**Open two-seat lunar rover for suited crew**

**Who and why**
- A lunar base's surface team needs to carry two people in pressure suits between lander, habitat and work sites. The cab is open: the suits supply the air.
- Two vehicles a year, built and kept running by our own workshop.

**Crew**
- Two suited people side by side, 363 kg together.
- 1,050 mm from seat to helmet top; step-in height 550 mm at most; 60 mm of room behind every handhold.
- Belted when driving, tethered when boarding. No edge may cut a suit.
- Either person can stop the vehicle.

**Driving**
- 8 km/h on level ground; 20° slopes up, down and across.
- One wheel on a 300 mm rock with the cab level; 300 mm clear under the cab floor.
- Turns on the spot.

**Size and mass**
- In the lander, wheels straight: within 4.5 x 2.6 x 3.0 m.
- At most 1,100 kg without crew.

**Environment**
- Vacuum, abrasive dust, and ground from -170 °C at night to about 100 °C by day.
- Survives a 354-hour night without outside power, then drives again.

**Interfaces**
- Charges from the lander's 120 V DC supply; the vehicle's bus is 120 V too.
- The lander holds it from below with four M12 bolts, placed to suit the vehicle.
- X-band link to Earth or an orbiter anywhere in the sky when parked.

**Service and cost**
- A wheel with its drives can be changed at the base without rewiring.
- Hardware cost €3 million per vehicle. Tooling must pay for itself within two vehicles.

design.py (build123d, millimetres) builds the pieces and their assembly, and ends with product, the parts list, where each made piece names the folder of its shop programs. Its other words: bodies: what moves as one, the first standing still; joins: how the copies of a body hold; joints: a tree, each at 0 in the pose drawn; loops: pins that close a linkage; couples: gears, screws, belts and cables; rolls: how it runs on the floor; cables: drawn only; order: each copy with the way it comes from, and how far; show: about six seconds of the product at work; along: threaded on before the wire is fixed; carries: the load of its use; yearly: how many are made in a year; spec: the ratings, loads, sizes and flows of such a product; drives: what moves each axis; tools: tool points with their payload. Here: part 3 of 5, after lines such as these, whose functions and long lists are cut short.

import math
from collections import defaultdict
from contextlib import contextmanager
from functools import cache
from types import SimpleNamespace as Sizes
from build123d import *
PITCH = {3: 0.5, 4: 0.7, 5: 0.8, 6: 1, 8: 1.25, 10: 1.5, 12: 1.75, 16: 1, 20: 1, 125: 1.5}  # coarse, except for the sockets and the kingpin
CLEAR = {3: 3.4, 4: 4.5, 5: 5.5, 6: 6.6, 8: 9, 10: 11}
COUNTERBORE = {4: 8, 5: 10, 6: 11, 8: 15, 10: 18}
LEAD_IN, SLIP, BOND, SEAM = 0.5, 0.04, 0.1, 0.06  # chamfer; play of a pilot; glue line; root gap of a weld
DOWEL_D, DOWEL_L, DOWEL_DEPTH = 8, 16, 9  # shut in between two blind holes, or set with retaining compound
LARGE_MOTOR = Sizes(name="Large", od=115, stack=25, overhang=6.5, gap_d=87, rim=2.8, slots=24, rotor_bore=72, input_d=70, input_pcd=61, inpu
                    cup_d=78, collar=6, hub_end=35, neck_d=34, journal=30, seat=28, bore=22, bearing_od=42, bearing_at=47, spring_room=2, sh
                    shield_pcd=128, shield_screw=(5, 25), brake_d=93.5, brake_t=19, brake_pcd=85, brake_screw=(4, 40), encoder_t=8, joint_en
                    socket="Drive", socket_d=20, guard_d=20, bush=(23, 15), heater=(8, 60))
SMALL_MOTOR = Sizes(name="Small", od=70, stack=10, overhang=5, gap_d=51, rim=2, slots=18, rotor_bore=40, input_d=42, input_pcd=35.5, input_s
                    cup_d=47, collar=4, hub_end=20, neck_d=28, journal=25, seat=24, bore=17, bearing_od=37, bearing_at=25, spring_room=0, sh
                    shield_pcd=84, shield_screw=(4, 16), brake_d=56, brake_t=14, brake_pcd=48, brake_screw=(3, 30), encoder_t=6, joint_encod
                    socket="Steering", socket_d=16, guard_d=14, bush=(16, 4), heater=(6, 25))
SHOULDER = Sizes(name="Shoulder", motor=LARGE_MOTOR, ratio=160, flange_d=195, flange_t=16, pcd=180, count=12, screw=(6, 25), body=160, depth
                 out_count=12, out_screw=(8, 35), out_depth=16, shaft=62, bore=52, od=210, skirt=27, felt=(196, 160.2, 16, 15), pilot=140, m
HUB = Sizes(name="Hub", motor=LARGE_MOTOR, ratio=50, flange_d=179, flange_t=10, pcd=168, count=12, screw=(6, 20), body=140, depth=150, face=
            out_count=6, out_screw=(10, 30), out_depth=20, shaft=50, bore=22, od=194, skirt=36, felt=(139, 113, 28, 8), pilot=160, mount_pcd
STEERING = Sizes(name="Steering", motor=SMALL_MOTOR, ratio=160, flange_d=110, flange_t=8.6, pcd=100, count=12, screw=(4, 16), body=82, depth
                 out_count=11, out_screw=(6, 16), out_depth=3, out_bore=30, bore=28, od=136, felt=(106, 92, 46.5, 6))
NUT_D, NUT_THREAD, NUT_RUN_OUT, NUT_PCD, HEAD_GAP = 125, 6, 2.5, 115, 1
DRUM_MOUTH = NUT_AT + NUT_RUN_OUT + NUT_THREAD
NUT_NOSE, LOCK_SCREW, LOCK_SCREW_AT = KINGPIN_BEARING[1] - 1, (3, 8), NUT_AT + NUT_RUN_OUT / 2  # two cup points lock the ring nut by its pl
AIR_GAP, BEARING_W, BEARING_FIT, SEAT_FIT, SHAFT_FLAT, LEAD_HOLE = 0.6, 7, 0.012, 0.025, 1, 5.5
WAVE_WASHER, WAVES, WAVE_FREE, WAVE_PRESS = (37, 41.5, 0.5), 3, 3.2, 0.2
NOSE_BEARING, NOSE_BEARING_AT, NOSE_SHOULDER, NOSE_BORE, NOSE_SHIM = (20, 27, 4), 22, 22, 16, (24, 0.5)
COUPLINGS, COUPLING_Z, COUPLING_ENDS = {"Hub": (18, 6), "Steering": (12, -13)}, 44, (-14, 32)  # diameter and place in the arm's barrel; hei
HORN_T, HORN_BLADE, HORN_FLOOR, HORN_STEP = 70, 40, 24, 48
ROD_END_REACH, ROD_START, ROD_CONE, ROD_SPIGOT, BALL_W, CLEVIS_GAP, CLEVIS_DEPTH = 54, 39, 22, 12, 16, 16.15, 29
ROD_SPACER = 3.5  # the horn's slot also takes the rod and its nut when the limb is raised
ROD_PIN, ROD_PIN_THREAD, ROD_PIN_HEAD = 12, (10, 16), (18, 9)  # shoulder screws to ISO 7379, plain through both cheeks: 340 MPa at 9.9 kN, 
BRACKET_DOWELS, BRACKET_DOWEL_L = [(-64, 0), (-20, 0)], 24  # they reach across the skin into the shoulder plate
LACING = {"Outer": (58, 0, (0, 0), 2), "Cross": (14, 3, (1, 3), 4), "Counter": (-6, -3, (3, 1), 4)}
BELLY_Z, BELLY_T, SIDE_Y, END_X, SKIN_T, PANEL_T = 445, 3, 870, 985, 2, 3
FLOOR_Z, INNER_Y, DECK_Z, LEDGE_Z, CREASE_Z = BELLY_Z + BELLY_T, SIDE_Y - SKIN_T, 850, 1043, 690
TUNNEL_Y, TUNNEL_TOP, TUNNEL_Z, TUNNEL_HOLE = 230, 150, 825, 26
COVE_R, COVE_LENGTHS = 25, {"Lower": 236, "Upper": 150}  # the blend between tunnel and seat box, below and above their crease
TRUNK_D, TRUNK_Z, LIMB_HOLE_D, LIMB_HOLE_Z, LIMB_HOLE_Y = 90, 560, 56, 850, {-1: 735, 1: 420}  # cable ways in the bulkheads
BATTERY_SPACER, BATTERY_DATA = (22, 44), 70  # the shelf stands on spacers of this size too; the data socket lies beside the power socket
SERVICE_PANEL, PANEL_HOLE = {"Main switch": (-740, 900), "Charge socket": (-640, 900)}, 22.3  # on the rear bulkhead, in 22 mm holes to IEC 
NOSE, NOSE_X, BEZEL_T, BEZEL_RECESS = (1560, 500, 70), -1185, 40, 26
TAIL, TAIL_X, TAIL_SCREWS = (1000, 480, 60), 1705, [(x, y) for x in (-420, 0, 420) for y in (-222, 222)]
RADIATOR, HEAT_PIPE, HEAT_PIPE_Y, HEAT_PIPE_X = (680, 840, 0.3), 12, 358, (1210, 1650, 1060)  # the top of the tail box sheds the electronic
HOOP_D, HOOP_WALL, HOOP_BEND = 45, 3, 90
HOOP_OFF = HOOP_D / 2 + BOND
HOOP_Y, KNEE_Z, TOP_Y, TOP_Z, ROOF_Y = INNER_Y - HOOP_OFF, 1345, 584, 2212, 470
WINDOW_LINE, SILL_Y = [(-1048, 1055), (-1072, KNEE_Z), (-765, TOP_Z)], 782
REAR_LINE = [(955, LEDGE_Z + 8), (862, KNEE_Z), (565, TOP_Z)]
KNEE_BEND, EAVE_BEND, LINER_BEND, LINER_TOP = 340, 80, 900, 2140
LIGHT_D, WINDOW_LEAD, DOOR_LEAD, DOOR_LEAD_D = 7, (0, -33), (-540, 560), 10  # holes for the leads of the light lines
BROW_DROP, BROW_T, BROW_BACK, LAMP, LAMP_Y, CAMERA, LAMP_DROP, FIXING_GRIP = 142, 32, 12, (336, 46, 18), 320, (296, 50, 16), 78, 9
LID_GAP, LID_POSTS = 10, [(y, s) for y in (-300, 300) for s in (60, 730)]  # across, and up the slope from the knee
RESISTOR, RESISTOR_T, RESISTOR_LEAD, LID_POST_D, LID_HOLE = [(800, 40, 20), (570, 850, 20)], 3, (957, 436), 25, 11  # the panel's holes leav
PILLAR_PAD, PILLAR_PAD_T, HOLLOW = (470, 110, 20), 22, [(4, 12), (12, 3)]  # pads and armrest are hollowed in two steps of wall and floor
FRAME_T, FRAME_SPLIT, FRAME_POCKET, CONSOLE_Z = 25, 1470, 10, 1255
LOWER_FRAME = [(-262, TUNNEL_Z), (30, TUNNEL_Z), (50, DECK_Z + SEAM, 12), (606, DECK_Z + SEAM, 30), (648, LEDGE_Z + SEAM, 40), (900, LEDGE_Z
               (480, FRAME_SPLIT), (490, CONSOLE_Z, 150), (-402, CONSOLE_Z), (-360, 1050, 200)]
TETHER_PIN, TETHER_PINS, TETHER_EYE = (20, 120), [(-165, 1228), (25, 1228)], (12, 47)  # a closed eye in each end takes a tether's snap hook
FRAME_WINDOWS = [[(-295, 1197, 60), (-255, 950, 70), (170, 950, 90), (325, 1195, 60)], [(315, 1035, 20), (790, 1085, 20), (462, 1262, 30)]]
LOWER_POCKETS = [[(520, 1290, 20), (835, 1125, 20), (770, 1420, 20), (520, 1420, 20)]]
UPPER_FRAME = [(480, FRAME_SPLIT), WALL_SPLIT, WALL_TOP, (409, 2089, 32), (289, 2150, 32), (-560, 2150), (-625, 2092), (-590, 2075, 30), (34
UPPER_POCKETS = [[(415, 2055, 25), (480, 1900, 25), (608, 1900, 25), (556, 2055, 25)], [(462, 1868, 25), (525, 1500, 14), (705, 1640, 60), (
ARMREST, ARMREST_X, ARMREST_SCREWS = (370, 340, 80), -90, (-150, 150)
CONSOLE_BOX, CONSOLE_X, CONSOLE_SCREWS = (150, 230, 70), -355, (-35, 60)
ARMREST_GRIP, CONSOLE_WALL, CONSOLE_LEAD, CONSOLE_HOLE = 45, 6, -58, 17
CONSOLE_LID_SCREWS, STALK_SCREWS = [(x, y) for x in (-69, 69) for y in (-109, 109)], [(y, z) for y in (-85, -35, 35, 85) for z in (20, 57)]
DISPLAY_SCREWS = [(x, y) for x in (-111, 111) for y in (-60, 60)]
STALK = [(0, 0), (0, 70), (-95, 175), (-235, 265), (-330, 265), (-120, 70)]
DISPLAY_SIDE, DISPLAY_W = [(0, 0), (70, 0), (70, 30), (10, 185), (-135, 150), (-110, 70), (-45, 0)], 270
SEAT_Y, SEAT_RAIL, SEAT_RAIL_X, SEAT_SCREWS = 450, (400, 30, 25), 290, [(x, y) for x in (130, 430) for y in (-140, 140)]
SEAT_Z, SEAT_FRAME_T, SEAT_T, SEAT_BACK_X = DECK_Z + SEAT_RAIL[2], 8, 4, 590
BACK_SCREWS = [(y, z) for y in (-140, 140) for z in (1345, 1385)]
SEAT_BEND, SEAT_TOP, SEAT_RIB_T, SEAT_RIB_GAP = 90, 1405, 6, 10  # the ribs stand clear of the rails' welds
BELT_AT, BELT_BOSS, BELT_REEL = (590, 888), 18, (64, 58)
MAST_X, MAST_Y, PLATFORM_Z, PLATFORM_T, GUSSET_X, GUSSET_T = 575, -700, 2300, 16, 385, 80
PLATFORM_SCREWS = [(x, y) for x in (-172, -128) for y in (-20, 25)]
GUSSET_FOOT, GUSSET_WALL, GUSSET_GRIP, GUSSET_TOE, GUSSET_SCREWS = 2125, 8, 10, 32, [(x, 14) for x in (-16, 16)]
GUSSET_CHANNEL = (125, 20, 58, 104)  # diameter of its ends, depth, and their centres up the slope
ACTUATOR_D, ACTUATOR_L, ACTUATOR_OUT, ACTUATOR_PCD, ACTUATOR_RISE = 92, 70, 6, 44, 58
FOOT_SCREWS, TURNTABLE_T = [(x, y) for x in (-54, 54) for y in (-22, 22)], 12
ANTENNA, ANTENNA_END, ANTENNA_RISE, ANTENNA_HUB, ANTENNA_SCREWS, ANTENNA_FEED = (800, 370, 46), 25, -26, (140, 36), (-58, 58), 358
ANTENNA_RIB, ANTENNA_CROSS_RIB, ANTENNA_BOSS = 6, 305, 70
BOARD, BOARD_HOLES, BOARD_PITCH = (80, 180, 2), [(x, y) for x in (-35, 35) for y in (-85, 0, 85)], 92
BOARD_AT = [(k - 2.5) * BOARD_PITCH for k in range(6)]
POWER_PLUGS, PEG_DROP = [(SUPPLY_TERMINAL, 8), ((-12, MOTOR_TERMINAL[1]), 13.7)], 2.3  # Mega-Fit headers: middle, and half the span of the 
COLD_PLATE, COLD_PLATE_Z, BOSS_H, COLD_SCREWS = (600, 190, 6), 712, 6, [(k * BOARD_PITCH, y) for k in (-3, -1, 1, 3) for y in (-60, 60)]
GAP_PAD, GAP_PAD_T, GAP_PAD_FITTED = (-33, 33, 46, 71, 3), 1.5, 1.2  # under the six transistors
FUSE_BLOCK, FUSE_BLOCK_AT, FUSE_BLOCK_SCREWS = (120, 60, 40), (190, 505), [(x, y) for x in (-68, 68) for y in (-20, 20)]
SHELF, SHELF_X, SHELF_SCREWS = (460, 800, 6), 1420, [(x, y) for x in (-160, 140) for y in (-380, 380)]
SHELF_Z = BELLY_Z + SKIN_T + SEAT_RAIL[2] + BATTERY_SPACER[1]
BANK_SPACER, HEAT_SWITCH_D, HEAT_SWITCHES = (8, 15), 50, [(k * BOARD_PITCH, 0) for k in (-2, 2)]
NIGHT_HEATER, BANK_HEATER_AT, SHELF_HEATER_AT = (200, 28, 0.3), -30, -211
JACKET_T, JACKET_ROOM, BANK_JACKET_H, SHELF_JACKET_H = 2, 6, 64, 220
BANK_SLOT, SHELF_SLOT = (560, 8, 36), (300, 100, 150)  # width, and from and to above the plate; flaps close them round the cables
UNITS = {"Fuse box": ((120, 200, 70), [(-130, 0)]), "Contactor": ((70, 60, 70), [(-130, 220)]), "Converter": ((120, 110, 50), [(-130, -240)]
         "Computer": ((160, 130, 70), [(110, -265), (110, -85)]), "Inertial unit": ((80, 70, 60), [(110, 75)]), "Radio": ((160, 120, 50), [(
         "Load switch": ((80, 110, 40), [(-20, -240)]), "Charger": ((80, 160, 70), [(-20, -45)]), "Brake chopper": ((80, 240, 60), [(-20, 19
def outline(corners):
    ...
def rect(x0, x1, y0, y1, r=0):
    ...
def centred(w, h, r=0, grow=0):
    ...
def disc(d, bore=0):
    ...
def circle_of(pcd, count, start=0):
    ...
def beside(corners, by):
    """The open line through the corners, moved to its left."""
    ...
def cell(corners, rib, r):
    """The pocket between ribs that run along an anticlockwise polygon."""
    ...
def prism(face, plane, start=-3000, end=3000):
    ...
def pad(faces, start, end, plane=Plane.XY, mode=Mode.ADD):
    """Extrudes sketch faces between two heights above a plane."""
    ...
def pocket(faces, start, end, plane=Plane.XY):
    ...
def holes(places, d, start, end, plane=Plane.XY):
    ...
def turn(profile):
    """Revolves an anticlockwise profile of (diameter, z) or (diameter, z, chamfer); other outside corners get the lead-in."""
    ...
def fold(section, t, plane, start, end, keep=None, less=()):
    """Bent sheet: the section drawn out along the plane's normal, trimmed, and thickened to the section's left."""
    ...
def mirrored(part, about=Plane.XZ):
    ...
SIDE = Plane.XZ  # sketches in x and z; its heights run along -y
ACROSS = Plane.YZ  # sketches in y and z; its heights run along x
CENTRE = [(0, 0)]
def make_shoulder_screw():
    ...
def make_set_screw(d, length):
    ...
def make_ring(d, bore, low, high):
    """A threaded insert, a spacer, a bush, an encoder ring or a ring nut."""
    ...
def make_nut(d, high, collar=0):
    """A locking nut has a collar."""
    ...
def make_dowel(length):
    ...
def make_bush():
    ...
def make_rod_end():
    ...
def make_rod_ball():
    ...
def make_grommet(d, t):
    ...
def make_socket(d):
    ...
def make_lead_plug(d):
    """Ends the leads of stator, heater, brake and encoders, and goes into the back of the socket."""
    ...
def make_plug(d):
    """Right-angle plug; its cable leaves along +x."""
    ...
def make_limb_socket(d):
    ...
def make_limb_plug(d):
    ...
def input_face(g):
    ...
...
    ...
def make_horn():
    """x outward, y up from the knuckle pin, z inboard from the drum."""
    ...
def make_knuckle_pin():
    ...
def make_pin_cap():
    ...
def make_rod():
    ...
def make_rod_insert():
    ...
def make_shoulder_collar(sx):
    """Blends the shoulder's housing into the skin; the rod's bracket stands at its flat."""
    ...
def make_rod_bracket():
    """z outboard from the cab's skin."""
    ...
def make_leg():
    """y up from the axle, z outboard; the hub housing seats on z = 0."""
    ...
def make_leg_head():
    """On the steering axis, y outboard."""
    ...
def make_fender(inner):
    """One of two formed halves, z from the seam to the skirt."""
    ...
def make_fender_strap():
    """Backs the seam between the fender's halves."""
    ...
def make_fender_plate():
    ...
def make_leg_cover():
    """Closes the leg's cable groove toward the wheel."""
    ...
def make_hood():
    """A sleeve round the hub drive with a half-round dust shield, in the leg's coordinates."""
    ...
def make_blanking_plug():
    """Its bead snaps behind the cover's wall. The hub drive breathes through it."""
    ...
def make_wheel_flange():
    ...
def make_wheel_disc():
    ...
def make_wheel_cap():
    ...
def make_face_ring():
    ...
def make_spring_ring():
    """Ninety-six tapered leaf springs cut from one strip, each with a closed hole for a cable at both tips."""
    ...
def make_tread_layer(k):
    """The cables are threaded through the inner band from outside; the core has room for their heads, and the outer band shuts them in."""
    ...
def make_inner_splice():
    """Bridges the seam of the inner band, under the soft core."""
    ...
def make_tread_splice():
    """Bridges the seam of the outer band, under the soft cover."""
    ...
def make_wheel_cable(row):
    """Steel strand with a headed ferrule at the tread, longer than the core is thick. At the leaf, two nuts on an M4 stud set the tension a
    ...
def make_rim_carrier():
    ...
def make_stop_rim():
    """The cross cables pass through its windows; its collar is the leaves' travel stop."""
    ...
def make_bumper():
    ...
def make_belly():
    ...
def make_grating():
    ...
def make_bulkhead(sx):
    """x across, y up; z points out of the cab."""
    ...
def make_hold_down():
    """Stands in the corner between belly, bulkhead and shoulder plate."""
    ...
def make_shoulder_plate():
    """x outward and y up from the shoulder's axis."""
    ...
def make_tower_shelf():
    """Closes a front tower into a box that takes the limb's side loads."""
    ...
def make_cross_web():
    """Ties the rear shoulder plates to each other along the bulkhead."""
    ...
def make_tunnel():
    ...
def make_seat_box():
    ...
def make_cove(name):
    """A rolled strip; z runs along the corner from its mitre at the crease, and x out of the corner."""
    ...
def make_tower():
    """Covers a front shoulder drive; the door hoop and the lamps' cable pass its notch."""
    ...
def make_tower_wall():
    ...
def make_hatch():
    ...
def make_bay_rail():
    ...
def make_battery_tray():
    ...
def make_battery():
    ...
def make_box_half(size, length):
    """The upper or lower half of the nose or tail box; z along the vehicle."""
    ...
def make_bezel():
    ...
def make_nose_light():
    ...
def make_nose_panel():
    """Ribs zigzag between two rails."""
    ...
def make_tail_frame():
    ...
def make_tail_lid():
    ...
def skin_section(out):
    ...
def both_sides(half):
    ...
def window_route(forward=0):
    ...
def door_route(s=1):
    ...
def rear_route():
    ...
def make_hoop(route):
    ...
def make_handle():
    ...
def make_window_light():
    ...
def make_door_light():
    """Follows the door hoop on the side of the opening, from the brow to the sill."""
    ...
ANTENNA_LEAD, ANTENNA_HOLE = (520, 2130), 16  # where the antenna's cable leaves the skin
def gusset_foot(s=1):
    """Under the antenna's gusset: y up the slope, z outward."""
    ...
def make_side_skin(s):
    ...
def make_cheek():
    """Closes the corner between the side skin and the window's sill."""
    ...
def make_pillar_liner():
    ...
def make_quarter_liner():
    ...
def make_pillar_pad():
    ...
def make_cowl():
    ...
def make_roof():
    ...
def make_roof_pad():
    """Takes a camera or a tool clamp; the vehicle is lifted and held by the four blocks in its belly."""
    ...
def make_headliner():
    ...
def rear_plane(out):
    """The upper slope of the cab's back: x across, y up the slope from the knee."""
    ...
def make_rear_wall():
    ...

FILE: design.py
def make_rear_lid():
    foot, knee, top = beside(REAR_LINE, -HOOP_OFF - LID_GAP - SKIN_T)
    with BuildPart() as lid:
        fold([foot, (*knee, 200), top], SKIN_T, SIDE, -900, 900, prism(outline(both_sides([(HOOP_Y + 8, 1075, 30), (HOOP_Y + 8, KNEE_Z + 10, KNEE_BEND), (TOP_Y + 12, TOP_Z + 2, 60)])), ACROSS))
        holes(LID_POSTS, LID_HOLE, 0, 60, rear_plane(0))
    return lid.part


def make_lid_post():
    with BuildPart() as post:
        pad(disc(LID_POST_D), -HOOP_OFF, HOOP_OFF)
        holes(CENTRE, 8, HOOP_OFF - 20, HOOP_OFF)
    return post.part


def make_brake_resistor():
    """Bonded to the inside of the rear panel, with its insulated back toward the cab."""
    with BuildPart() as mat:
        pad(outline(both_sides(RESISTOR)), -RESISTOR_T, 0)
        holes(LID_POSTS, LID_POST_D + 5, -RESISTOR_T, 0)
    return mat.part


def make_lid_lug():
    """Lifting lug of the rear panel; x out of the panel, y up its slope."""
    with BuildPart() as lug:
        pad(outline([(0, -100), (34, -60, 10), (34, 0, 16), (0, 0)]), -5, 5)
        holes([(17, -20)], 12, -5, 5)
    return lug.part


def brow_plane():
    """x across, y up the window's slope from the hoop's top, z forward."""
    (x0, z0), (x1, z1) = WINDOW_LINE[1:]
    return Plane((x1, 0, z1), x_dir=(0, -1, 0), z_dir=(z0 - z1, 0, x1 - x0))


def fixing_holes(size):
    return [(s * (size[0] / 2 - 10), 0) for s in (-1, 1)]


BROW_UNITS = [("Lamp", LAMP, -LAMP_Y), ("Camera bar", CAMERA, 0), ("Lamp", LAMP, LAMP_Y)]


def make_brow():
    slope = math.dist(*WINDOW_LINE[1:])
    low, corner, _ = beside([(TOP_Y + (HOOP_Y - TOP_Y) * (BROW_DROP - 6) / slope, 6 - BROW_DROP), (TOP_Y, 0), (0, 0)], (HOOP_D + SEAM) / 2)
    with BuildPart() as brow:
        pad(outline(both_sides([low, (*corner, HOOP_BEND - HOOP_D / 2)])), -BROW_BACK, BROW_T - BROW_BACK)
        pocket(Pos(0, -LAMP_DROP) * centred(2 * LAMP_Y + LAMP[0] + 30, 66, 32), 0, BROW_T)
        for _, size, at in BROW_UNITS:
            holes([(at + x, -LAMP_DROP) for x, _ in fixing_holes(size)], 3, -10, 0)
            holes([(at, -LAMP_DROP)], 14, -BROW_T, 0)
        holes([WINDOW_LEAD], LEAD_HOLE, -BROW_T, BROW_T)
    return brow.part


def make_lamp():
    with BuildPart() as lamp:
        pad(centred(*LAMP[:2], 20), 0, LAMP[2])
        holes(fixing_holes(LAMP), CLEAR[3], 0, LAMP[2])
        holes(fixing_holes(LAMP), 6.5, FIXING_GRIP, LAMP[2])
    return lamp.part


def make_camera_bar():
    with BuildPart() as bar:
        pad(centred(*CAMERA[:2], 6), 0, CAMERA[2])
        holes([(x, 0) for x in (-90, -30, 30, 90)], 24, CAMERA[2] - 3, CAMERA[2])
        holes(fixing_holes(CAMERA), CLEAR[3], 0, CAMERA[2])
        holes(fixing_holes(CAMERA), 6.5, FIXING_GRIP, CAMERA[2])
    return bar.part


# ================================================================ Centre frame, console and seats
def make_centre_frame(upper):
    """Sketched in x and height; in two plates."""
    half = FRAME_T / 2
    with BuildPart() as frame:
        pad(outline(UPPER_FRAME if upper else LOWER_FRAME), -half, half)
        for start in (-half, half - FRAME_POCKET):
            pocket([outline(p) for p in (UPPER_POCKETS if upper else LOWER_POCKETS)], start, start + FRAME_POCKET)
        if not upper:
            pocket([outline(w) for w in FRAME_WINDOWS], -half, half)
            holes(TETHER_PINS, TETHER_PIN[0] + BOND, -half, half)
            holes([(ARMREST_X + x, 0) for x in ARMREST_SCREWS] + [(CONSOLE_X + x, 0) for x in CONSOLE_SCREWS], 8, -CONSOLE_Z, 22 - CONSOLE_Z, SIDE)
    return frame.part


def make_tether_pin():
    with BuildPart() as pin:
        Cylinder(TETHER_PIN[0] / 2, TETHER_PIN[1])
        holes([(0, s * TETHER_EYE[1]) for s in (-1, 1)], TETHER_EYE[0], -TETHER_PIN[0], TETHER_PIN[0], SIDE)
    return pin.part

def make_armrest():
    w, h, t = ARMREST
    with BuildPart() as rest:
        pad(centred(w, h, 25), 0, t)
        fillet(rest.edges().group_by(Axis.Z)[-1], 12)
        for wall, floor in HOLLOW:
            pocket([rect(wall - w / 2, w / 2 - wall, *sorted((s * FRAME_T / 2, s * (h / 2 - wall))), 21) for s in (-1, 1)], 0, t - floor)
        holes([(x, 0) for x in ARMREST_SCREWS], CLEAR[8], 0, t)
        holes([(x, 0) for x in ARMREST_SCREWS], COUNTERBORE[8], ARMREST_GRIP, t)
    return rest.part


STICK_AT, STOP_BUTTON_AT = (25, -70), (15, 65)
STICK_BASE, STICK_SCREWS, STICK_THREAD = (48, 10), circle_of(38, 4, 45), 9  # four screws keep its sensing axes square to the vehicle: 28 N m by friction alone, against 5 from a hand


def make_console_box():
    w, h, t = CONSOLE_BOX
    with BuildPart() as box:
        pad(centred(w, h, 6), 0, t - PANEL_T)
        pocket(centred(w - 2 * CONSOLE_WALL, h - 2 * CONSOLE_WALL, 16), CONSOLE_WALL, t)
        holes([(x, 0) for x in CONSOLE_SCREWS], CLEAR[8], 0, CONSOLE_WALL)
        holes(CONSOLE_LID_SCREWS, 4, t - 14, t)
        holes([(CONSOLE_LEAD, 0)], CONSOLE_HOLE, 0, CONSOLE_WALL)
        holes([(0, 42)], CONSOLE_HOLE, -w, 0, ACROSS)
        holes(STALK_SCREWS, CLEAR[6], -w, 0, ACROSS)
    return box.part


def make_console_lid():
    with BuildPart() as lid:
        pad(centred(*CONSOLE_BOX[:2], 6), -PANEL_T, 0)
        holes([STICK_AT, STOP_BUTTON_AT], PANEL_HOLE, -PANEL_T, 0)  # IEC 60947-5-1, 22 mm
        holes([(STICK_AT[0] + x, STICK_AT[1] + y) for x, y in STICK_SCREWS], CLEAR[4], -PANEL_T, 0)
        holes(CONSOLE_LID_SCREWS, CLEAR[4], -PANEL_T, 0)
    return lid.part


def make_stalk():
    with BuildPart() as stalk:
        pad(outline(STALK), -105, 105, SIDE)
        pocket(outline([(-14, 14), (-14, 78), (-98, 170), (-247, 266), (-323, 266), (-117, 75)]), -100, 100, SIDE)
        holes([(0, 42)], CONSOLE_HOLE, -14, 0, ACROSS)
        holes(STALK_SCREWS, 7, -14, 0, ACROSS)
    return stalk.part


def screen_plane():
    (x0, z0), (x1, z1) = DISPLAY_SIDE[2:4]
    return Plane(((x0 + x1) / 2, 0, (z0 + z1) / 2), x_dir=(0, 1, 0), z_dir=(z1 - z0, 0, x0 - x1))


def make_display_housing():
    half = DISPLAY_W / 2
    with BuildPart() as housing:
        pad(outline(DISPLAY_SIDE[1:]), -half, half, SIDE)
        pocket(cell(DISPLAY_SIDE[1:], 8, 3), 4 - half, half - 4, SIDE)
        pad(outline([(-150, 170), (25, 205), (25, 211), (-150, 176)]), -half - 18, half + 18, SIDE)  # sun visor on two lattice brackets
        for start in (-half - 5, half - 1):
            pad(outline([(-120, 120), (10, 150), (10, 204), (-135, 175)]), start, start + 6, SIDE)
            pocket([cell(c, 7, 2) for c in ([(-130, 152), (-60, 168), (-95, 183)], [(-60, 168), (8, 185), (-28, 197)])], start - 0.5, start + 6.5, SIDE)
        holes([(0, 0)], 40, 0, 5)
        pocket(centred(200, 110, 4), -6, 0, screen_plane())
        pad([Pos(*p) * disc(11) for p in DISPLAY_SCREWS], -10, -1, screen_plane())
        holes(DISPLAY_SCREWS, 5, -10, 0, screen_plane())
    return housing.part


def make_display():
    with BuildPart() as display:
        pad(centred(240, 145, 6), 0, 6)
        pad(centred(198, 108, 4), -16, 0)
        holes(DISPLAY_SCREWS, CLEAR[4], 0, 6)
    return display.part


def make_panel_device(stick):
    """The hand controller on its flange and spigot, or the stop button on an M22 x 1.5 bush."""
    top = [(STICK_BASE[0], 0), STICK_BASE, (40, STICK_BASE[1]), (24, 30, 0), (16, 30), (16, 95), (0, 95)] if stick else [(29.5, 0), (29.5, 11), (18, 11), (18, 20), (40, 20), (40, 39, 6), (0, 39)]
    depth = 35 if stick else 13
    with BuildPart() as device:
        turn([(0, -depth), (22, -depth), (22, 0), *top])
        if stick:
            holes(STICK_SCREWS, 4, 0, STICK_THREAD)
            with Locations((0, 0, 108)):  # T-handle for a gloved hand
                Cylinder(19, 100, rotation=(90, 0, 0))
    return device.part


def make_service_device(switch):
    """The main switch with its wing handle, or the charge socket under its dust cap, on an M22 x 1.5 bush."""
    with BuildPart() as device:
        turn([(0, -30), (22, -30), (22, 0), (36, 0), (36, 8), (30, 8), (30, 14 if switch else 30, 2), (0, 14 if switch else 30)])
        if switch:
            pad(centred(14, 70, 6), 14, 40)
    return device.part


def make_stop_contacts():
    with BuildPart() as contacts:
        pad(centred(38, 20), -47, -13)
    return contacts.part


def make_rail():
    """Carries a seat or the avionics shelf."""
    with BuildPart() as rail:
        pad(centred(*SEAT_RAIL[:2]), 0, SEAT_RAIL[2])
        holes([(x - SEAT_RAIL_X, 0) for x, y in SEAT_SCREWS if y > 0], 8, 0, SEAT_RAIL[2])
    return rail.part


def make_seat_frame():
    with BuildPart() as frame:
        fold([(90, SEAT_Z), (SEAT_BACK_X, SEAT_Z, SEAT_BEND), (SEAT_BACK_X, SEAT_TOP)], SEAT_FRAME_T, SIDE, -185, 185)
        pocket(rect(-85, 85, 990, 1315, 15), 500, 700, ACROSS)
        pocket(rect(130, 470, -97, 97, 15), SEAT_Z, SEAT_Z + 20)
        holes(SEAT_SCREWS, CLEAR[8], SEAT_Z, SEAT_Z + 20)
        holes(BACK_SCREWS, 6, 500, 700, ACROSS)
    return frame.part


def make_seat_rib():
    """Two of them turn each strip of a seat frame into a channel astride its rail: 100 MPa with 1 kN on the backrest."""
    x, z, foot = SEAT_BACK_X + SEAM, SEAT_Z - SEAM, DECK_Z + SEAM
    with BuildPart() as rib:
        pad(outline([(100, z), (100, foot), (x + 25, foot, 25), (x + 45, 1000, 200), (x + 10, SEAT_TOP - 10), (x, SEAT_TOP - 10), (x, z, SEAT_BEND + SEAM)]), -SEAT_RIB_T / 2, SEAT_RIB_T / 2)
        holes([BELT_AT], CLEAR[10], -SEAT_RIB_T, SEAT_RIB_T)
    return rib.part


def make_belt_end(reel):
    """The retractor with the belt's tongue, or the buckle on its stalk; z leaves the seat's rib, and x points at the rider's hip."""
    d, wide = BELT_REEL
    with BuildPart() as end:
        pad(disc(22), 0, BELT_BOSS)
        if reel:
            turn([(0, BELT_BOSS - 3), (d, BELT_BOSS - 3, 2), (d, BELT_BOSS + wide, 2), (0, BELT_BOSS + wide)])
            pad(rect(0, d / 2 + 45, BELT_BOSS + 5, BELT_BOSS + wide - 5, 8), -1.5, 1.5, SIDE)
            pocket(rect(d / 2 + 18, d / 2 + 35, BELT_BOSS + 18, BELT_BOSS + wide - 18, 3), -1.5, 1.5, SIDE)
            holes(CENTRE, COUNTERBORE[10], BELT_BOSS, BELT_BOSS + wide)
        else:
            pad(rect(-14, 100, -14, 14, 10), BELT_BOSS - 3, BELT_BOSS)
            pad(rect(80, 150, -28, 28, 8), BELT_BOSS - 3, BELT_BOSS + 20)
        holes(CENTRE, CLEAR[10], 0, BELT_BOSS)
    return end.part


def make_seat_pan():
    z = SEAT_Z + SEAT_FRAME_T
    with BuildPart() as pan:
        fold([(-305, z + 160), (-265, z, 60), (265, z, 60), (305, z + 160)], SEAT_T, ACROSS, -100, 600,
             prism(outline([(-45, z - 5), (485, z - 5), (485, z + 150, 25), (130, z + 135, 60), (-45, z + 105, 35)]), SIDE))
        holes(SEAT_SCREWS, CLEAR[8], z, z + 20)
    return pan.part


def make_seat_back():
    x = SEAT_BACK_X
    with BuildPart() as back:
        fold([(x - 150, 330), (x - 60, 305, 40), (x, 200, 40), (x, -200, 40), (x - 60, -305, 40), (x - 150, -330)], SEAT_T, Plane.XY, 1300, 1700,
             prism(outline([(-210, 1322, 30), (210, 1322, 30), (326, 1385, 8), (326, 1525, 8), (0, 1650, 560), (-326, 1525, 8), (-326, 1385, 8)]), ACROSS))
        holes(BACK_SCREWS, CLEAR[6], x - 1, x + 10, ACROSS)
    return back.part


# ================================================================ Antenna
def gusset_outline():
    _, knee, eave, top = skin_section(HOOP_OFF + SKIN_T + BOND)
    foot = (knee[0] + (eave[0] - knee[0]) * (GUSSET_FOOT - knee[1]) / (eave[1] - knee[1]), GUSSET_FOOT)
    toe = beside([foot, eave], -GUSSET_GRIP)[0]
    instep = Vector(toe) + (Vector(*eave[:2]) - Vector(foot)).normalized() * GUSSET_TOE
    return [foot, toe, (instep.X, instep.Y, 12), (38 - MAST_Y, PLATFORM_Z - 18, 15), (38 - MAST_Y, PLATFORM_Z), (620, PLATFORM_Z, 20), (505, top[1] + 12), (505, top[1]), eave]


def gusset_channel():
    """The centres of the two ends of the channel in the gusset's sloping face, and that face's normal."""
    d, depth, *centres = GUSSET_CHANNEL
    low, high = (Vector(*c[:2]) for c in gusset_outline()[2:4])
    up = (high - low).normalized()
    out = up.cross(Vector(0, 0, 1))
    return [tuple(p)[:2] for p in [low + up * run + out * (d / 2 - depth) for run in centres] + [out]]


GUSSET_PLANE = Plane((GUSSET_X + GUSSET_T, 0, 0), x_dir=(0, -1, 0), z_dir=(-1, 0, 0))


def make_antenna_gusset():
    """Sketched across the vehicle; its foot follows the cab's eave, and two screws locate it for welding."""
    low, high, _ = gusset_channel()
    foot = Plane(GUSSET_PLANE.location.inverse() * gusset_foot(-1).location).offset(HOOP_OFF + SKIN_T)
    with BuildPart() as gusset:
        pad(outline(gusset_outline()), 0, GUSSET_T)
        with BuildSketch(Plane.XY.offset(GUSSET_WALL)):
            SlotArc(Edge.make_line(low, high), GUSSET_CHANNEL[0])
        extrude(amount=GUSSET_T - 2 * GUSSET_WALL, mode=Mode.SUBTRACT)
        holes([(-MAST_Y - y, GUSSET_X + GUSSET_T - MAST_X - x) for x, y in PLATFORM_SCREWS], 6, -PLATFORM_Z, 18 - PLATFORM_Z, SIDE)
        holes(GUSSET_SCREWS, CLEAR[3], 0, GUSSET_GRIP + 1, foot)
    return gusset.part


def make_platform():
    with BuildPart() as platform:
        pad(rect(GUSSET_X - MAST_X, 56, -52, 52, 14), 0, PLATFORM_T)
        holes(PLATFORM_SCREWS + circle_of(70, 6), CLEAR[6], 0, PLATFORM_T)
        holes(CENTRE, 20, 0, PLATFORM_T)
    return platform.part


def make_actuator_case(footed):
    with BuildPart() as case:
        turn([(0, 0), (ACTUATOR_D, 0, 2), (ACTUATOR_D, 20), (ACTUATOR_D - 8, 20), (ACTUATOR_D - 8, 45), (ACTUATOR_D, 45), (ACTUATOR_D, ACTUATOR_L, 2), (60.2, ACTUATOR_L), (60.2, ACTUATOR_L - 12), (0, ACTUATOR_L - 12)])
        if footed:
            pad(outline(both_sides([(62, -ACTUATOR_RISE), (62, 10 - ACTUATOR_RISE), (40, 10 - ACTUATOR_RISE), (32, -31)])), 3, ACTUATOR_L - 3)
            holes([(x, y + ACTUATOR_L / 2) for x, y in FOOT_SCREWS], CLEAR[5], ACTUATOR_RISE - 10, ACTUATOR_RISE, SIDE)
            pad(outline(circle_of(84, 8, 22.5)), -22, 0)  # cover of its driver
        else:
            holes(circle_of(70, 6), 6, 0, 12)
    return case.part


def make_actuator_output():
    with BuildPart() as output:
        turn([(0, ACTUATOR_L - 11.9), (60, ACTUATOR_L - 11.9), (60, ACTUATOR_L + ACTUATOR_OUT), (0, ACTUATOR_L + ACTUATOR_OUT)])
        holes(circle_of(ACTUATOR_PCD, 4, 45), 5, ACTUATOR_L + ACTUATOR_OUT - 12, ACTUATOR_L + ACTUATOR_OUT)
    return output.part


def make_turntable():
    with BuildPart() as table:
        pad(centred(126, 76, 10), 0, TURNTABLE_T)
        holes(circle_of(ACTUATOR_PCD, 4, 45), CLEAR[5], 0, TURNTABLE_T)
        holes(circle_of(ACTUATOR_PCD, 4, 45), COUNTERBORE[5], 6, TURNTABLE_T)
        holes(FOOT_SCREWS, 5, 0, TURNTABLE_T)
        pocket(rect(-5, 5, -50, 5, 4.5), 4, TURNTABLE_T)  # cable way
        pocket(rect(-5, 5, -14, 5, 4.5), 0, TURNTABLE_T)
    return table.part


def make_antenna_hub():
    d, t = ANTENNA_HUB
    with BuildPart() as hub:
        turn([(20, 0), (d, 0, 3), (d, t, 3), (20, t)])
        holes(circle_of(ACTUATOR_PCD, 4, 45), CLEAR[5], 0, t)
        holes(circle_of(ACTUATOR_PCD, 4, 45), COUNTERBORE[5], 15, t)
        holes([(0, y) for y in ANTENNA_SCREWS], 6, t - 15, t)
    return hub.part


def make_antenna_back():
    """Ribs run from a boss in the middle to the corners and the sides; the long one is a deep spine, and one crosses near the hub."""
    w, h, t = ANTENNA
    half = ANTENNA_RIB / 2
    x0, x1, x2, y = half - w / 2, ANTENNA_CROSS_RIB, w / 2 - ANTENNA_END, h / 2 - half
    rim = [(x0, -y), (0, -y), (x1, -y), (x1, 0), (x1, y), (0, y), (x0, y), (x0, 0)]
    with BuildPart() as back:
        pad(centred(w, h, 5), 0, t)
        for s in (-1, 1):
            boss = [(-ANTENNA_BOSS, half, 12), (-ANTENNA_BOSS / 4, 15, 30), (ANTENNA_BOSS / 4, 15, 30), (ANTENNA_BOSS, half, 12)]
            pocket(outline([(u, s * v, r) for u, v, r in [(x0 + half, half, 10.5), *boss, (x2, half, 10.5), (x2, y - half, 10.5), (x0 + half, y - half, 10.5)]]), t - 18, t)
            pocket(rect(x1 + half, x2, *sorted((s * half, s * (y - half))), 10.5), 3, t)
        pocket([cell([(0, 0), a, b], ANTENNA_RIB, 10.5) for a, b in zip(rim, rim[1:] + rim[:1])], 3, t)
        holes([(y - ANTENNA_RISE, t / 2) for y in ANTENNA_SCREWS], CLEAR[6], w / 2 - ANTENNA_END, w / 2, ACROSS)
        holes([(-ANTENNA_RISE, t / 2)], 10, w / 2 - ANTENNA_END, w / 2, ACROSS)  # feed of the array
        holes([(ANTENNA_FEED, -ANTENNA_RISE)], 10, 0, t)
    return back.part


def make_antenna_array():
    with BuildPart() as array:
        pad(centred(ANTENNA[0] - 6, ANTENNA[1] - 6, 4), -4, 0)
    return array.part


# ================================================================ Electronics
def make_servo_board():
    with BuildPart() as board:
        pad(centred(*BOARD[:2]), 0, BOARD[2])
        holes(BOARD_HOLES, 3.2, 0, BOARD[2])
        holes([(x + s * span, y - PEG_DROP) for (x, y), span in POWER_PLUGS for s in (-1, 1)], 3, 0, BOARD[2])
    return board.part


def make_cold_plate():
    w, h, t = COLD_PLATE
    posts = [(at + x, y) for at in BOARD_AT for x, y in BOARD_HOLES]
    with BuildPart() as plate:
        pad(centred(w, h, 6), 0, t)
        pad([Pos(*p) * disc(7) for p in posts], t, t + BOSS_H)
        holes(posts, 3, 0, t + BOSS_H)
        pad([Pos(at, 0) * rect(*GAP_PAD) for at in BOARD_AT], t, t + BOSS_H - GAP_PAD_FITTED)
        holes(COLD_SCREWS, CLEAR[3], 0, t)
    return plate.part


def make_gap_pad():
    with BuildPart() as filler:
        pad(rect(*GAP_PAD), -GAP_PAD_T, 0)
    return filler.part


def make_fuse_block():
    w, h, t = FUSE_BLOCK
    with BuildPart() as block:
        pad(centred(w, h, 4), 0, t)
        pad(centred(w + 30, h, 4), 0, 5)
        holes(FUSE_BLOCK_SCREWS, CLEAR[3], 0, 5)
    return block.part


def unit_holes(size):
    return [(0, s * (size[1] / 2 + 8)) for s in (-1, 1)]


def make_shelf():
    with BuildPart() as shelf:
        pad(centred(*SHELF[:2], 10), 0, SHELF[2])
        holes(SHELF_SCREWS, CLEAR[8], 0, SHELF[2])
        holes([(x + u, y + v) for size, places in UNITS.values() for x, y in places for u, v in unit_holes(size)], 5, 0, SHELF[2])
    return shelf.part


def make_unit(name):
    w, h, t = size = UNITS[name][0]
    with BuildPart() as unit:
        pad(centred(w, h, 5), 0, t)
        pad(centred(w - 20, h + 30, 4), 0, 4)
        holes(unit_holes(size), CLEAR[5], 0, 4)
    return unit.part


def make_night_heater():
    with BuildPart() as foil:
        pad(centred(*NIGHT_HEATER[:2], 3), 0, NIGHT_HEATER[2])
    return foil.part


def jacket(plate, high):
    """A closed cover round a plate and what stands on it."""
    pad(centred(*plate[:2], 6, JACKET_ROOM + JACKET_T), -JACKET_ROOM - JACKET_T, high + JACKET_T)
    pocket(centred(*plate[:2], 6, JACKET_ROOM), -JACKET_ROOM, high)


def make_bank_jacket():
    wide, low, high = BANK_SLOT
    with BuildPart() as cover:
        jacket(COLD_PLATE, BANK_JACKET_H)
        holes(COLD_SCREWS, BANK_SPACER[0], -BANK_SPACER[1], 0)
        holes(HEAT_SWITCHES, HEAT_SWITCH_D, -BANK_SPACER[1], 0)
        pocket(rect(-wide / 2, wide / 2, low, high, 5), -COLD_PLATE[1], COLD_PLATE[1], SIDE)
    return cover.part


def make_shelf_jacket():
    wide, low, high = SHELF_SLOT
    with BuildPart() as cover:
        jacket(SHELF, SHELF_JACKET_H)
        holes(SHELF_SCREWS, BATTERY_SPACER[0], -BATTERY_SPACER[1], 0)
        holes([(HEAT_PIPE_X[1] - SHELF_X - HEAT_PIPE / 2, s * HEAT_PIPE_Y) for s in (-1, 1)], 1.5 * HEAT_PIPE, SHELF_JACKET_H, SHELF_JACKET_H + JACKET_T)
        pocket(rect(-wide / 2, wide / 2, low, high, 5), -SHELF[0], 0, ACROSS)
        holes([(0, BELLY_Z + TAIL[1] / 2 - SHELF_Z)], 12, 0, SHELF[0], ACROSS)  # the rear camera's cable
    return cover.part


# ================================================================ Parts list
PIECES, SHAPES = {}, {}
ALU, HARD_ALU, SHEET_ALU, STAINLESS = "aluminium 6061-T6", "aluminium 7075-T6", "aluminium 5052-H32", "stainless steel 304"
SPRING_STEEL, TITANIUM = "stainless spring steel 301", "titanium grade 2"
WHITE, GREY, DARK, BLACK, BRIGHT, TAN = "#f1f2f5 paint", "#8d8f8d paint", "#5d5e5c paint", "#1d1b1c paint", "aluminium", "#d6b56e plastic"
AMBER, GOLD, PHENOLIC = "#b5651d plastic", "#b89a4a paint", "#7a5a32 plastic"


def made(name, material, finish, shape, *sizes, **more):
    PIECES[name] = {"folder": name.lower().replace(" ", "_").replace("-", "_"), "material": material, "finish": finish, **more}
    SHAPES[name] = cache(lambda: shape(*sizes))


def bought(name, what, shape, *sizes, **more):
    PIECES[name] = {"bought": what, **more}
    SHAPES[name] = cache(lambda: shape(*sizes))


def tapped(places, d, start, end):
    return [{"male": False, "d": d, "pitch": PITCH[d], "from": [*p, start], "to": [*p, end]} for p in places]


def thread(male, d, pitch, start, end):
    return {"male": male, "d": d, "pitch": pitch, "from": [0, 0, start], "to": [0, 0, end]}


def input_threads(g):
    m = g.motor
    return tapped(circle_of(m.input_pcd, 6), m.input_screw[0], input_face(g), input_face(g) + m.input_thread)


def make_left(right):
    return mirrored(right())


def make_mirrored_horn():
    return mirrored(make_horn(), Plane.XY)


for g, what, grams in ((SHOULDER, "strain wave reducer, high-torque hollow unit 45 with output pilot, 160 to 1, 523 N m", (6800, 2000, 860)),
                       (HUB, "planetary gearbox, flange size 140, three stages, 50 to 1, 400 N m", (8200, 1700, 900))):
    bought(f"{g.name} reducer case", what, make_reducer_case, g, material="alloy steel", finish="grey steel", grams=grams[0])
    bought(f"{g.name} reducer output", what, make_reducer_output, g, material="bearing steel", finish="bright steel", grams=grams[1], threads=tapped(output_holes(g), g.out_screw[0], g.face, g.face - g.out_depth))
    bought(f"{g.name} reducer input", what, make_reducer_input, g, material="alloy steel", finish="bright steel", grams=grams[2], threads=input_threads(g))
CUP_SET = "strain wave reducer, short cup component set 32, 160 to 1, 96 N m"
bought("Steering reducer case", CUP_SET, make_circular_spline, STEERING, material="alloy steel", finish="grey steel", grams=255)
bought("Steering reducer output", CUP_SET, make_flexspline, STEERING, material="alloy steel", finish="bright steel", grams=65)
bought("Steering reducer input", CUP_SET, make_wave_generator, STEERING, material="alloy steel", finish="bright steel", grams=220, threads=input_threads(STEERING))
for ring, grams in (("outer", 402), ("inner", 298)):
    bought(f"Kingpin bearing {ring} ring", "crossed roller bearing 80 x 120 x 16, 440C, split outer ring, 42.1 kN", make_kingpin_ring, ring == "outer", material="bearing steel", finish="ground steel", grams=grams)
    bought(f"Nose bearing {ring} ring", "thin section bearing {} x {} x {}, radial, 440C, C4".format(*NOSE_BEARING), make_bearing_ring, *NOSE_BEARING, ring == "outer",
           material="bearing steel", finish="bright steel", grams=4 if ring == "outer" else 2)
bought("Bearing shim", f"laminated shim ring {NOSE_SHIM[0]} x {NOSE_BEARING[1]} x {NOSE_SHIM[1]}", make_ring, NOSE_BEARING[1] - BOND, NOSE_SHIM[0], 0, NOSE_SHIM[1],
       material="stainless steel", finish="stainless steel", grams=0.5)  # peeled to leave the rotor 0.05 of end float
bought("Wave washer", "wave spring washer {} x {} x {}, 17-7PH, {} waves, {} mm free, 35 N/mm".format(*WAVE_WASHER, WAVES, WAVE_FREE), make_wave_washer,
       material="stainless spring steel", finish="stainless steel", grams=1.1, flexible=True)
made("Kingpin", TITANIUM, "titanium", make_kingpin)
made("Kingpin nut", TITANIUM, "titanium", make_kingpin_nut, threads=[thread(True, NUT_D, PITCH[NUT_D], DRUM_MOUTH - NUT_THREAD + LEAD_IN, DRUM_MOUTH)])
for g in (SHOULDER, STEERING, HUB):
    made(f"{g.name} dust seal", "felt", "grey felt", make_felt_ring, g)
for g, grams in ((SHOULDER, (45, 25)), (STEERING, (15, 18))):
    m = g.motor
    encoder = f"absolute magnetic ring encoder, bore {m.guard_d}, 5 V"
    made(f"{m.name} guard tube", ALU, BRIGHT, make_guard_tube, g)
    bought(f"{m.name} guard bush", "PTFE plain bush {} x {} x {}".format(m.guard_d, *m.bush), make_ring, m.bush[0], m.guard_d + BOND, 0, m.bush[1], material="PTFE", finish="white plastic", grams=2)
    bought(f"{g.name} joint encoder head", encoder, make_joint_encoder_head, m, material="aluminium", finish="#1f6b3a paint", grams=grams[0])
    bought(f"{g.name} joint encoder ring", encoder, make_ring, m.seat + 14, m.guard_d + SLIP, 1.5, m.joint_encoder_t, material="steel", finish="blackened steel", grams=grams[1])
for m, motor, grams, brake in ((LARGE_MOTOR, "frameless torque motor 115 x 25, bore 72, 4.3 N m, 120 V", (549, 370, 367, 26, 1100, 100, 60, 25), "12 N m, 120 V DC 20 W"),
                               (SMALL_MOTOR, "frameless torque motor 70 x 10, bore 40, 0.75 N m, 120 V", (89, 103, 72, 22, 150, 35, 20, 18), "0.8 N m, 120 V DC 7 W")):
    bearing, brake, encoder = f"thin section bearing {m.journal} x {m.bearing_od} x {BEARING_W}, radial, 440C, C4", f"slim spring-applied brake {brake}, bore {m.seat}", f"absolute magnetic ring encoder, bore {m.seat}, 5 V"
    bought(f"{m.name} stator", motor, make_stator, m, material="laminated silicon steel", finish="steel", grams=grams[0])
    bought(f"{m.name} windings", motor, make_windings, m, material="copper, potted", finish="copper", grams=grams[1])
    bought(f"{m.name} rotor", motor, make_magnet_ring, m, material="steel ring with magnets", finish="nickel", grams=grams[2])
    bought(f"{m.name} bearing outer ring", bearing, make_bearing_ring, m.journal, m.bearing_od, BEARING_W, True, m.spring_room > 0, material="bearing steel", finish="bright steel", grams=0.7 * grams[3])
    bought(f"{m.name} bearing inner ring", bearing, make_bearing_ring, m.journal, m.bearing_od, BEARING_W, False, m.spring_room > 0, material="bearing steel", finish="bright steel", grams=0.3 * grams[3])
    bought(f"{m.name} brake body", brake, make_brake_body, m, material="steel", finish="zinc steel", grams=grams[4])
    bought(f"{m.name} brake disc", brake, make_brake_disc, m, material="steel", finish="blackened steel", grams=grams[5])
    bought(f"{m.name} encoder head", encoder, make_encoder_head, m, material="aluminium", finish="#1f6b3a paint", grams=grams[6])
    bought(f"{m.name} encoder ring", encoder, make_encoder_ring, m, material="steel", finish="blackened steel", grams=grams[7])
    made(f"{m.name} rotor shaft", TITANIUM, "titanium", make_rotor_shaft, m)
    made(f"{m.name} end shield", TITANIUM, "titanium", make_end_shield, m)
    bought(f"{m.name} drive heater", "polyimide foil heater strip {} wide, 120 V {} W, with Pt1000 sensor and thermal cut-out".format(*m.heater), make_drive_heater, m, material="polyimide", finish=AMBER, grams=3)
made("Shoulder housing", ALU, WHITE, make_housing, SHOULDER)
made("Hub housing", ALU, BRIGHT, make_housing, HUB)
made("Steering drum", TITANIUM, "titanium", make_drum, threads=[thread(False, NUT_D, PITCH[NUT_D], DRUM_MOUTH, DRUM_MOUTH - NUT_THREAD)])
made("Drum lid", ALU, BRIGHT, make_drum_lid)
made("Drive cover", ALU, BRIGHT, make_drive_cover)
for m, amps, grams in ((LARGE_MOTOR, 30, (30, 70, 8)), (SMALL_MOTOR, 8, (18, 40, 4))):
    d, what = m.socket_d, f"circular hybrid connector, size {m.socket_d}, 3 x {amps} A and 10 signal contacts, keyed"
    bought(f"{m.socket} socket", f"{what} feed-through socket M{d} x 1", make_socket, d, material="brass", finish="nickel", grams=grams[0], threads=[thread(True, d, PITCH[d], 0, -5)])
    bought(f"{m.socket} plug", f"{what} right-angle plug", make_plug, d, material="brass", finish="nickel", grams=grams[1])
    bought(f"{m.name} lead plug", f"{what} inner plug", make_lead_plug, d, material="PPS-GF40", finish="black plastic", grams=grams[2])
for (name, (d, _)), amps, grams in zip(COUPLINGS.items(), (30, 8), ((22, 40), (9, 16))):
    what = f"push-pull hybrid connector {d} mm, 3 x {amps} A and 10 signal contacts, keyed"
    bought(f"{name} cable socket", f"{what} panel socket", make_limb_socket, d, material="brass", finish="nickel", grams=grams[0])
    bought(f"{name} cable plug", f"{what} straight plug", make_limb_plug, d, material="brass", finish="nickel", grams=grams[1])
made("Guard flange", ALU, BRIGHT, make_guard_flange)
made("Coupling bracket", SHEET_ALU, BRIGHT, make_coupling_bracket)
bought("Blanking plug", "snap-in blanking plug 23 with sintered filter vent", make_blanking_plug, material="silicone", finish="black rubber", grams=7)

made("Arm", ALU, BRIGHT, make_arm)
made("Shoulder cap", ALU, WHITE, make_shoulder_cap)
made("Knuckle strap", ALU, BRIGHT, make_strap)
made("Knuckle horn A", ALU, BRIGHT, make_horn)
made("Knuckle horn B", ALU, BRIGHT, make_mirrored_horn)
made("Knuckle pin", "stainless steel 303", "stainless steel", make_knuckle_pin)
made("Pin cap", ALU, BRIGHT, make_pin_cap)
made("Upper rod", STAINLESS, "stainless steel", make_rod)
made("Rod insert", STAINLESS, "stainless steel", make_rod_insert)
for name, sx in (("Front", -1), ("Rear", 1)):
    made(f"{name} shoulder collar", ALU, WHITE, make_shoulder_collar, sx)
made("Rod bracket", ALU, BRIGHT, make_rod_bracket)
made("Leg", ALU, BRIGHT, make_leg)
made("Leg head", HARD_ALU, BRIGHT, make_leg_head)
made("Inner fender", "PPSU", "#f1f2f5 plastic", make_fender, True)  # keeps its shape to 180 C and stays tough in the cold
made("Outer fender", "PPSU", "#f1f2f5 plastic", make_fender, False)
made("Fender strap", "PPSU", "#f1f2f5 plastic", make_fender_strap)
made("Leg cover", SHEET_ALU, BRIGHT, make_leg_cover)
made("Fender plate", ALU, BRIGHT, make_fender_plate)
made("Hub hood", "PA12", "#f1f2f5 plastic", make_hood)
bought("Knuckle bush", "flanged composite bush 20 x 23 x 21.5, flange 30", make_bush, material="bronze", finish="bronze", grams=20)
ROD_END = "heavy-duty 17-4PH stainless rod end to ISO 12240-4 series K, M12 male, PTFE lined, 40 kN"
bought("Rod end", ROD_END, make_rod_end, material="stainless steel", finish="stainless steel", grams=59,
       threads=[{"male": True, "d": 12, "pitch": PITCH[12], "from": [21, 0, 0], "to": [ROD_END_REACH, 0, 0]}])
bought("Rod end ball", ROD_END, make_rod_ball, material="bearing steel", finish="chrome", grams=25)

bought("Rod spacer", "rod end spacer 12.1 x 16 x 3.5", make_ring, 16, 12.1, 0, ROD_SPACER, material="stainless steel", finish="stainless steel", grams=2.4)
bought("Set screw", "ISO4026 M5x16", make_set_screw, 5, 16, finish="stainless steel")
bought("Lock screw", "cup-point set screw ISO 4029 M{}x{}".format(*LOCK_SCREW), make_set_screw, *LOCK_SCREW, material="stainless steel", finish="stainless steel",
       threads=[thread(True, LOCK_SCREW[0], PITCH[LOCK_SCREW[0]], 0, -LOCK_SCREW[1])])
bought("Cable saddle", "bonded open saddle for cable ties to 4.8 mm", make_saddle, material="PA6", finish="#b9bcc0 plastic", grams=2)
bought("Cable tie", "cable tie 4.8 x 100", make_cable_tie, material="PA6", finish="#b9bcc0 plastic", grams=0.6, flexible=True)
bought("Thin nut M12", "ISO4035 M12", make_nut, 12, 6, finish="stainless steel")
bought("Rod pin", f"shoulder screw {ROD_PIN} x {HORN_BLADE}, M10, 12.9, nickel plated, to ISO 7379", make_shoulder_screw, material="alloy steel", finish="nickel", grams=61,
       threads=[thread(True, 10, PITCH[10], -HORN_BLADE, -HORN_BLADE - ROD_PIN_THREAD[1])])
bought("Washer M10", "ISO7089 M10", make_ring, 20, 10.5, 0, 2, finish="stainless steel")
bought("Lock nut M10", "ISO7040 M10", make_nut, 10, 8.4, 3, finish="stainless steel")
for name, length in (("Dowel", DOWEL_L), ("Bracket dowel", BRACKET_DOWEL_L)):
    bought(name, f"ISO2338 {DOWEL_D}x{length}", make_dowel, length)

made("Wheel flange", HARD_ALU, BRIGHT, make_wheel_flange)
made("Wheel disc", ALU, BRIGHT, make_wheel_disc)
made("Wheel cap", ALU, BLACK, make_wheel_cap)
made("Face ring", SHEET_ALU, BLACK, make_face_ring)
made("Spring ring", SPRING_STEEL, "stainless steel", make_spring_ring)
made("Rim carrier", ALU, BRIGHT, make_rim_carrier)
made("Stop rim", ALU, BRIGHT, make_stop_rim)
made("Rim bumper", "silicone", TAN, make_bumper)
TREAD = ("Inner tread band", "Tread core", "Outer tread band", "Tread")
for k, (material, finish) in enumerate(((SPRING_STEEL, "blackened steel"), ("silicone", TAN), (SPRING_STEEL, "stainless steel"), ("silicone", TAN))):
    made(TREAD[k], material, finish, make_tread_layer, k)
PIECES["Outer tread band"]["flexible"] = True  # an open strip, 0.6 thick and 2.5 m long
made("Tread splice", SPRING_STEEL, "stainless steel", make_tread_splice)
made("Inner tread splice", SPRING_STEEL, "stainless steel", make_inner_splice)
for (name, row), length in zip(LACING.items(), (165, 190, 200)):
    bought(f"{name} wheel cable", f"stainless wire rope 2.5 x {length}, swaged head, swaged M4 stud with thin nut and lock nut", make_wheel_cable, row, material="stainless steel", finish="stainless steel", grams=9.5, flexible=True)

made("Belly plate", SHEET_ALU, WHITE, make_belly)
made("Step grating", ALU, "#b9bab8 paint", make_grating)
made("Front bulkhead", SHEET_ALU, WHITE, make_bulkhead, -1)
made("Rear bulkhead", SHEET_ALU, WHITE, make_bulkhead, 1)
for name, d, t in (("Trunk", TRUNK_D, PANEL_T), ("Limb", LIMB_HOLE_D, PANEL_T), ("Lead", DOOR_LEAD_D, SKIN_T), ("Tunnel", TUNNEL_HOLE, PANEL_T), ("Antenna", ANTENNA_HOLE, SKIN_T),
                   ("Console", CONSOLE_HOLE, CONSOLE_WALL)):
    bought(f"{name} grommet", f"barbed push-in grommet for a {d} mm hole in {t} mm sheet", make_grommet, d, t, material="silicone", finish="white rubber", grams=d // 9)
made("Shoulder plate", ALU, WHITE, make_shoulder_plate)
made("Hold-down block", ALU, WHITE, make_hold_down)
made("Tower shelf", SHEET_ALU, WHITE, make_tower_shelf)
made("Cross web", SHEET_ALU, WHITE, make_cross_web)
made("Tunnel", SHEET_ALU, WHITE, make_tunnel)
made("Seat box", SHEET_ALU, WHITE, make_seat_box)
made("Tower wall", SHEET_ALU, WHITE, make_tower_wall)
made("Tower hatch", SHEET_ALU, WHITE, make_hatch)
made("Bay rail", ALU, WHITE, make_bay_rail)
made("Battery tray", ALU, BRIGHT, make_battery_tray)
made("Nose half", SHEET_ALU, GREY, make_box_half, NOSE, -NOSE_X - END_X)
made("Nose bezel", ALU, GREY, make_bezel)
made("Nose panel", ALU, "#2b2727 paint", make_nose_panel)
made("Tail half", SHEET_ALU, GREY, make_box_half, TAIL, TAIL_X - END_X)
made("Tail frame", ALU, GREY, make_tail_frame)
made("Tail lid", SHEET_ALU, DARK, make_tail_lid)
for name in COVE_LENGTHS:
    made(f"{name} cove", SHEET_ALU, WHITE, make_cove, name)
SIDES = {"Left": -1, "Right": 1}
for side, s in SIDES.items():
    made(f"{side} door hoop", ALU, WHITE, make_hoop, door_route(s))
    made(f"{side} side skin", SHEET_ALU, WHITE, make_side_skin, s)
    for name, right in (("tower", make_tower), ("cheek", make_cheek), ("pillar liner", make_pillar_liner), ("quarter liner", make_quarter_liner)):
        made(f"{side} {name}", SHEET_ALU, WHITE, *((right,) if s > 0 else (make_left, right)))
    bought(f"{side} door light", "flexible LED light line 7 mm, amber, 28 V 6 W", *((make_door_light,) if s > 0 else (make_left, make_door_light)), material="silicone", finish="#f6b48c plastic", grams=130)
made("Window hoop", ALU, WHITE, make_hoop, window_route())
made("Rear hoop", ALU, WHITE, make_hoop, rear_route())
made("Grab handle", ALU, WHITE, make_handle)
made("Pillar pad", ALU, WHITE, make_pillar_pad)
made("Cowl", SHEET_ALU, WHITE, make_cowl)
made("Roof", SHEET_ALU, WHITE, make_roof)
made("Roof pad", ALU, WHITE, make_roof_pad)
made("Headliner", SHEET_ALU, "#c4c4c2 paint", make_headliner)
made("Rear wall", SHEET_ALU, DARK, make_rear_wall)
made("Rear panel", SHEET_ALU, WHITE, make_rear_lid)
made("Panel post", ALU, WHITE, make_lid_post)
bought("Panel spacer", f"insulating spacer 9 x {LID_POST_D} x {LID_GAP}, for 250 C", make_ring, LID_POST_D, CLEAR[8], 0, LID_GAP, material="glass laminate", finish=PHENOLIC, grams=8)
bought("Brake resistor", "polyimide etched-foil braking resistor mat 7 ohm 2.5 kW, for 250 C, with multilayer insulation on its back and a thermal cut-out", make_brake_resistor,
       material="polyimide", finish=GOLD, grams=1300)
made("Panel lug", ALU, DARK, make_lid_lug)
made("Brow", ALU, GREY, make_brow)
bought("Lamp", "LED light bar 28 V 20 W", make_lamp, material="PC", finish="#ffffff plastic", grams=320)
bought("Camera bar", "stereo camera bar 28 V 6 W", make_camera_bar, material="aluminium", finish="black plastic", grams=380)
bought("Window light", "flexible LED light line 7 mm, blue, 28 V 10 W", make_window_light, material="silicone", finish="#8fa2f2 plastic", grams=220)
bought("Nose light", "flexible LED light line 7 mm, cyan, 28 V 7 W", make_nose_light, material="silicone", finish="#52d3dc plastic", grams=140)

made("Lower centre frame", ALU, "#77786f paint", make_centre_frame, False)
made("Upper centre frame", ALU, "#77786f paint", make_centre_frame, True)
made("Tether pin", ALU, GREY, make_tether_pin)
made("Armrest", ALU, WHITE, make_armrest)
made("Console box", ALU, GREY, make_console_box)
made("Console lid", ALU, GREY, make_console_lid)
for d, length in ((6, 10), (4, 8)):
    bought(f"Insert M{d}", f"INSERT M{d}x{length}", make_ring, d + 1, d, -length, 0)
made("Console stalk", "PA12", GREY, make_stalk)
made("Display housing", "PA12", "#c4c4c2 paint", make_display_housing)
bought("Display", "10 inch display module 28 V 12 W", make_display, material="glass", finish="black plastic", grams=700)
STOP = "sealed mushroom stop button to IEC 60947-5-5, M22 bush, 40 mm head, 2 NC"
bought("Hand controller", "force-sensing T-handle hand controller, flange with 4 x M4 and 22 mm spigot, 5 V", make_panel_device, True, material="aluminium", finish=DARK, grams=420,
       threads=tapped(STICK_SCREWS, 4, 0, STICK_THREAD))
bought("Stop button", STOP, make_panel_device, False, material="PA6", finish="#1d1b1c plastic", grams=28, threads=[thread(True, 22, 1.5, -0.5, -13)])
bought("Stop contacts", STOP, make_stop_contacts, material="PA6", finish="grey plastic", grams=28)
for name, what in zip(SERVICE_PANEL, ("sealed lockable main switch, M22 bush, 4 NO", "charge socket 120 V 30 A with pilot contact and dust cap, M22 bush")):
    bought(name, what, make_service_device, "switch" in name, material="aluminium", finish=DARK, grams=110, threads=[thread(True, 22, 1.5, -0.5, -30)])
bought("Ring nut", "ring nut M22 x 1.5", make_ring, 29, 22, -6, 0, material="brass", finish="nickel", grams=14, threads=[thread(False, 22, 1.5, 0, -6)])
made("Rail", ALU, WHITE, make_rail)
made("Seat frame", SHEET_ALU, "#a9aaa8 paint", make_seat_frame)
made("Seat rib", SHEET_ALU, "#a9aaa8 paint", make_seat_rib)
made("Seat pan", SHEET_ALU, GREY, make_seat_pan)
made("Seat back", SHEET_ALU, "#77786f paint", make_seat_back)
bought("Belt reel", "locking retractor with 48 mm aramid lap belt and tongue, 15 kN", make_belt_end, True, material="aluminium", finish=DARK, grams=520)
bought("Belt buckle", "lift-lever belt buckle for gloved hands, on a stalk, 15 kN", make_belt_end, False, material="stainless steel", finish=DARK, grams=280)

made("Antenna gusset", ALU, WHITE, make_antenna_gusset)
made("Antenna platform", ALU, WHITE, make_platform)
made("Antenna turntable", ALU, WHITE, make_turntable)
made("Antenna hub", ALU, WHITE, make_antenna_hub)
made("Antenna back", ALU, WHITE, make_antenna_back)
bought("Antenna array", "flat X-band patch array 794 x 364", make_antenna_array, material="FR4", finish="#f1f2f5 plastic", grams=1500)
OUTPUT_TOP = ACTUATOR_L + ACTUATOR_OUT
for name, footed in (("Azimuth", False), ("Elevation", True)):
    what = f"hollow-shaft rotary servo actuator 17, strain wave 100 to 1, 24 N m, 28 V, with driver, brake and encoder, {'foot' if footed else 'face'} mounted"
    bought(f"{name} actuator case", what, make_actuator_case, footed, material="aluminium", finish=WHITE, grams=1300, threads=[] if footed else tapped(circle_of(70, 6), 6, 0, 12))
    bought(f"{name} actuator output", what, make_actuator_output, material="steel", finish="bright steel", grams=250, threads=tapped(circle_of(ACTUATOR_PCD, 4, 45), 5, OUTPUT_TOP, OUTPUT_TOP - 12))

made("Servo board", "FR4", "green", make_servo_board)
made("Cold plate", ALU, BRIGHT, make_cold_plate)
bought("Thermal pad", "self-adhesive insulating thermal gap pad 66 x 25 x 1.5", make_gap_pad, material="silicone", finish="grey rubber", grams=6)
made("Avionics shelf", ALU, BRIGHT, make_shelf)
bought("Battery pack", "lithium-ion battery pack 120 V (126 V full) 7.5 kWh with protection, management unit on CAN, contactor, thermistor, heater and multilayer insulation jacket", make_battery,
       material="aluminium", finish=GOLD, grams=55000)
for name, screw, (d, high), grams in (("Battery", 5, BATTERY_SPACER, 21), ("Shelf", 8, BATTERY_SPACER, 19), ("Bank", 3, BANK_SPACER, 1)):
    bought(f"{name} spacer", f"insulating spacer {CLEAR[screw]} x {d} x {high}", make_ring, d, CLEAR[screw], 0, high, material="phenolic laminate", finish=PHENOLIC, grams=grams)
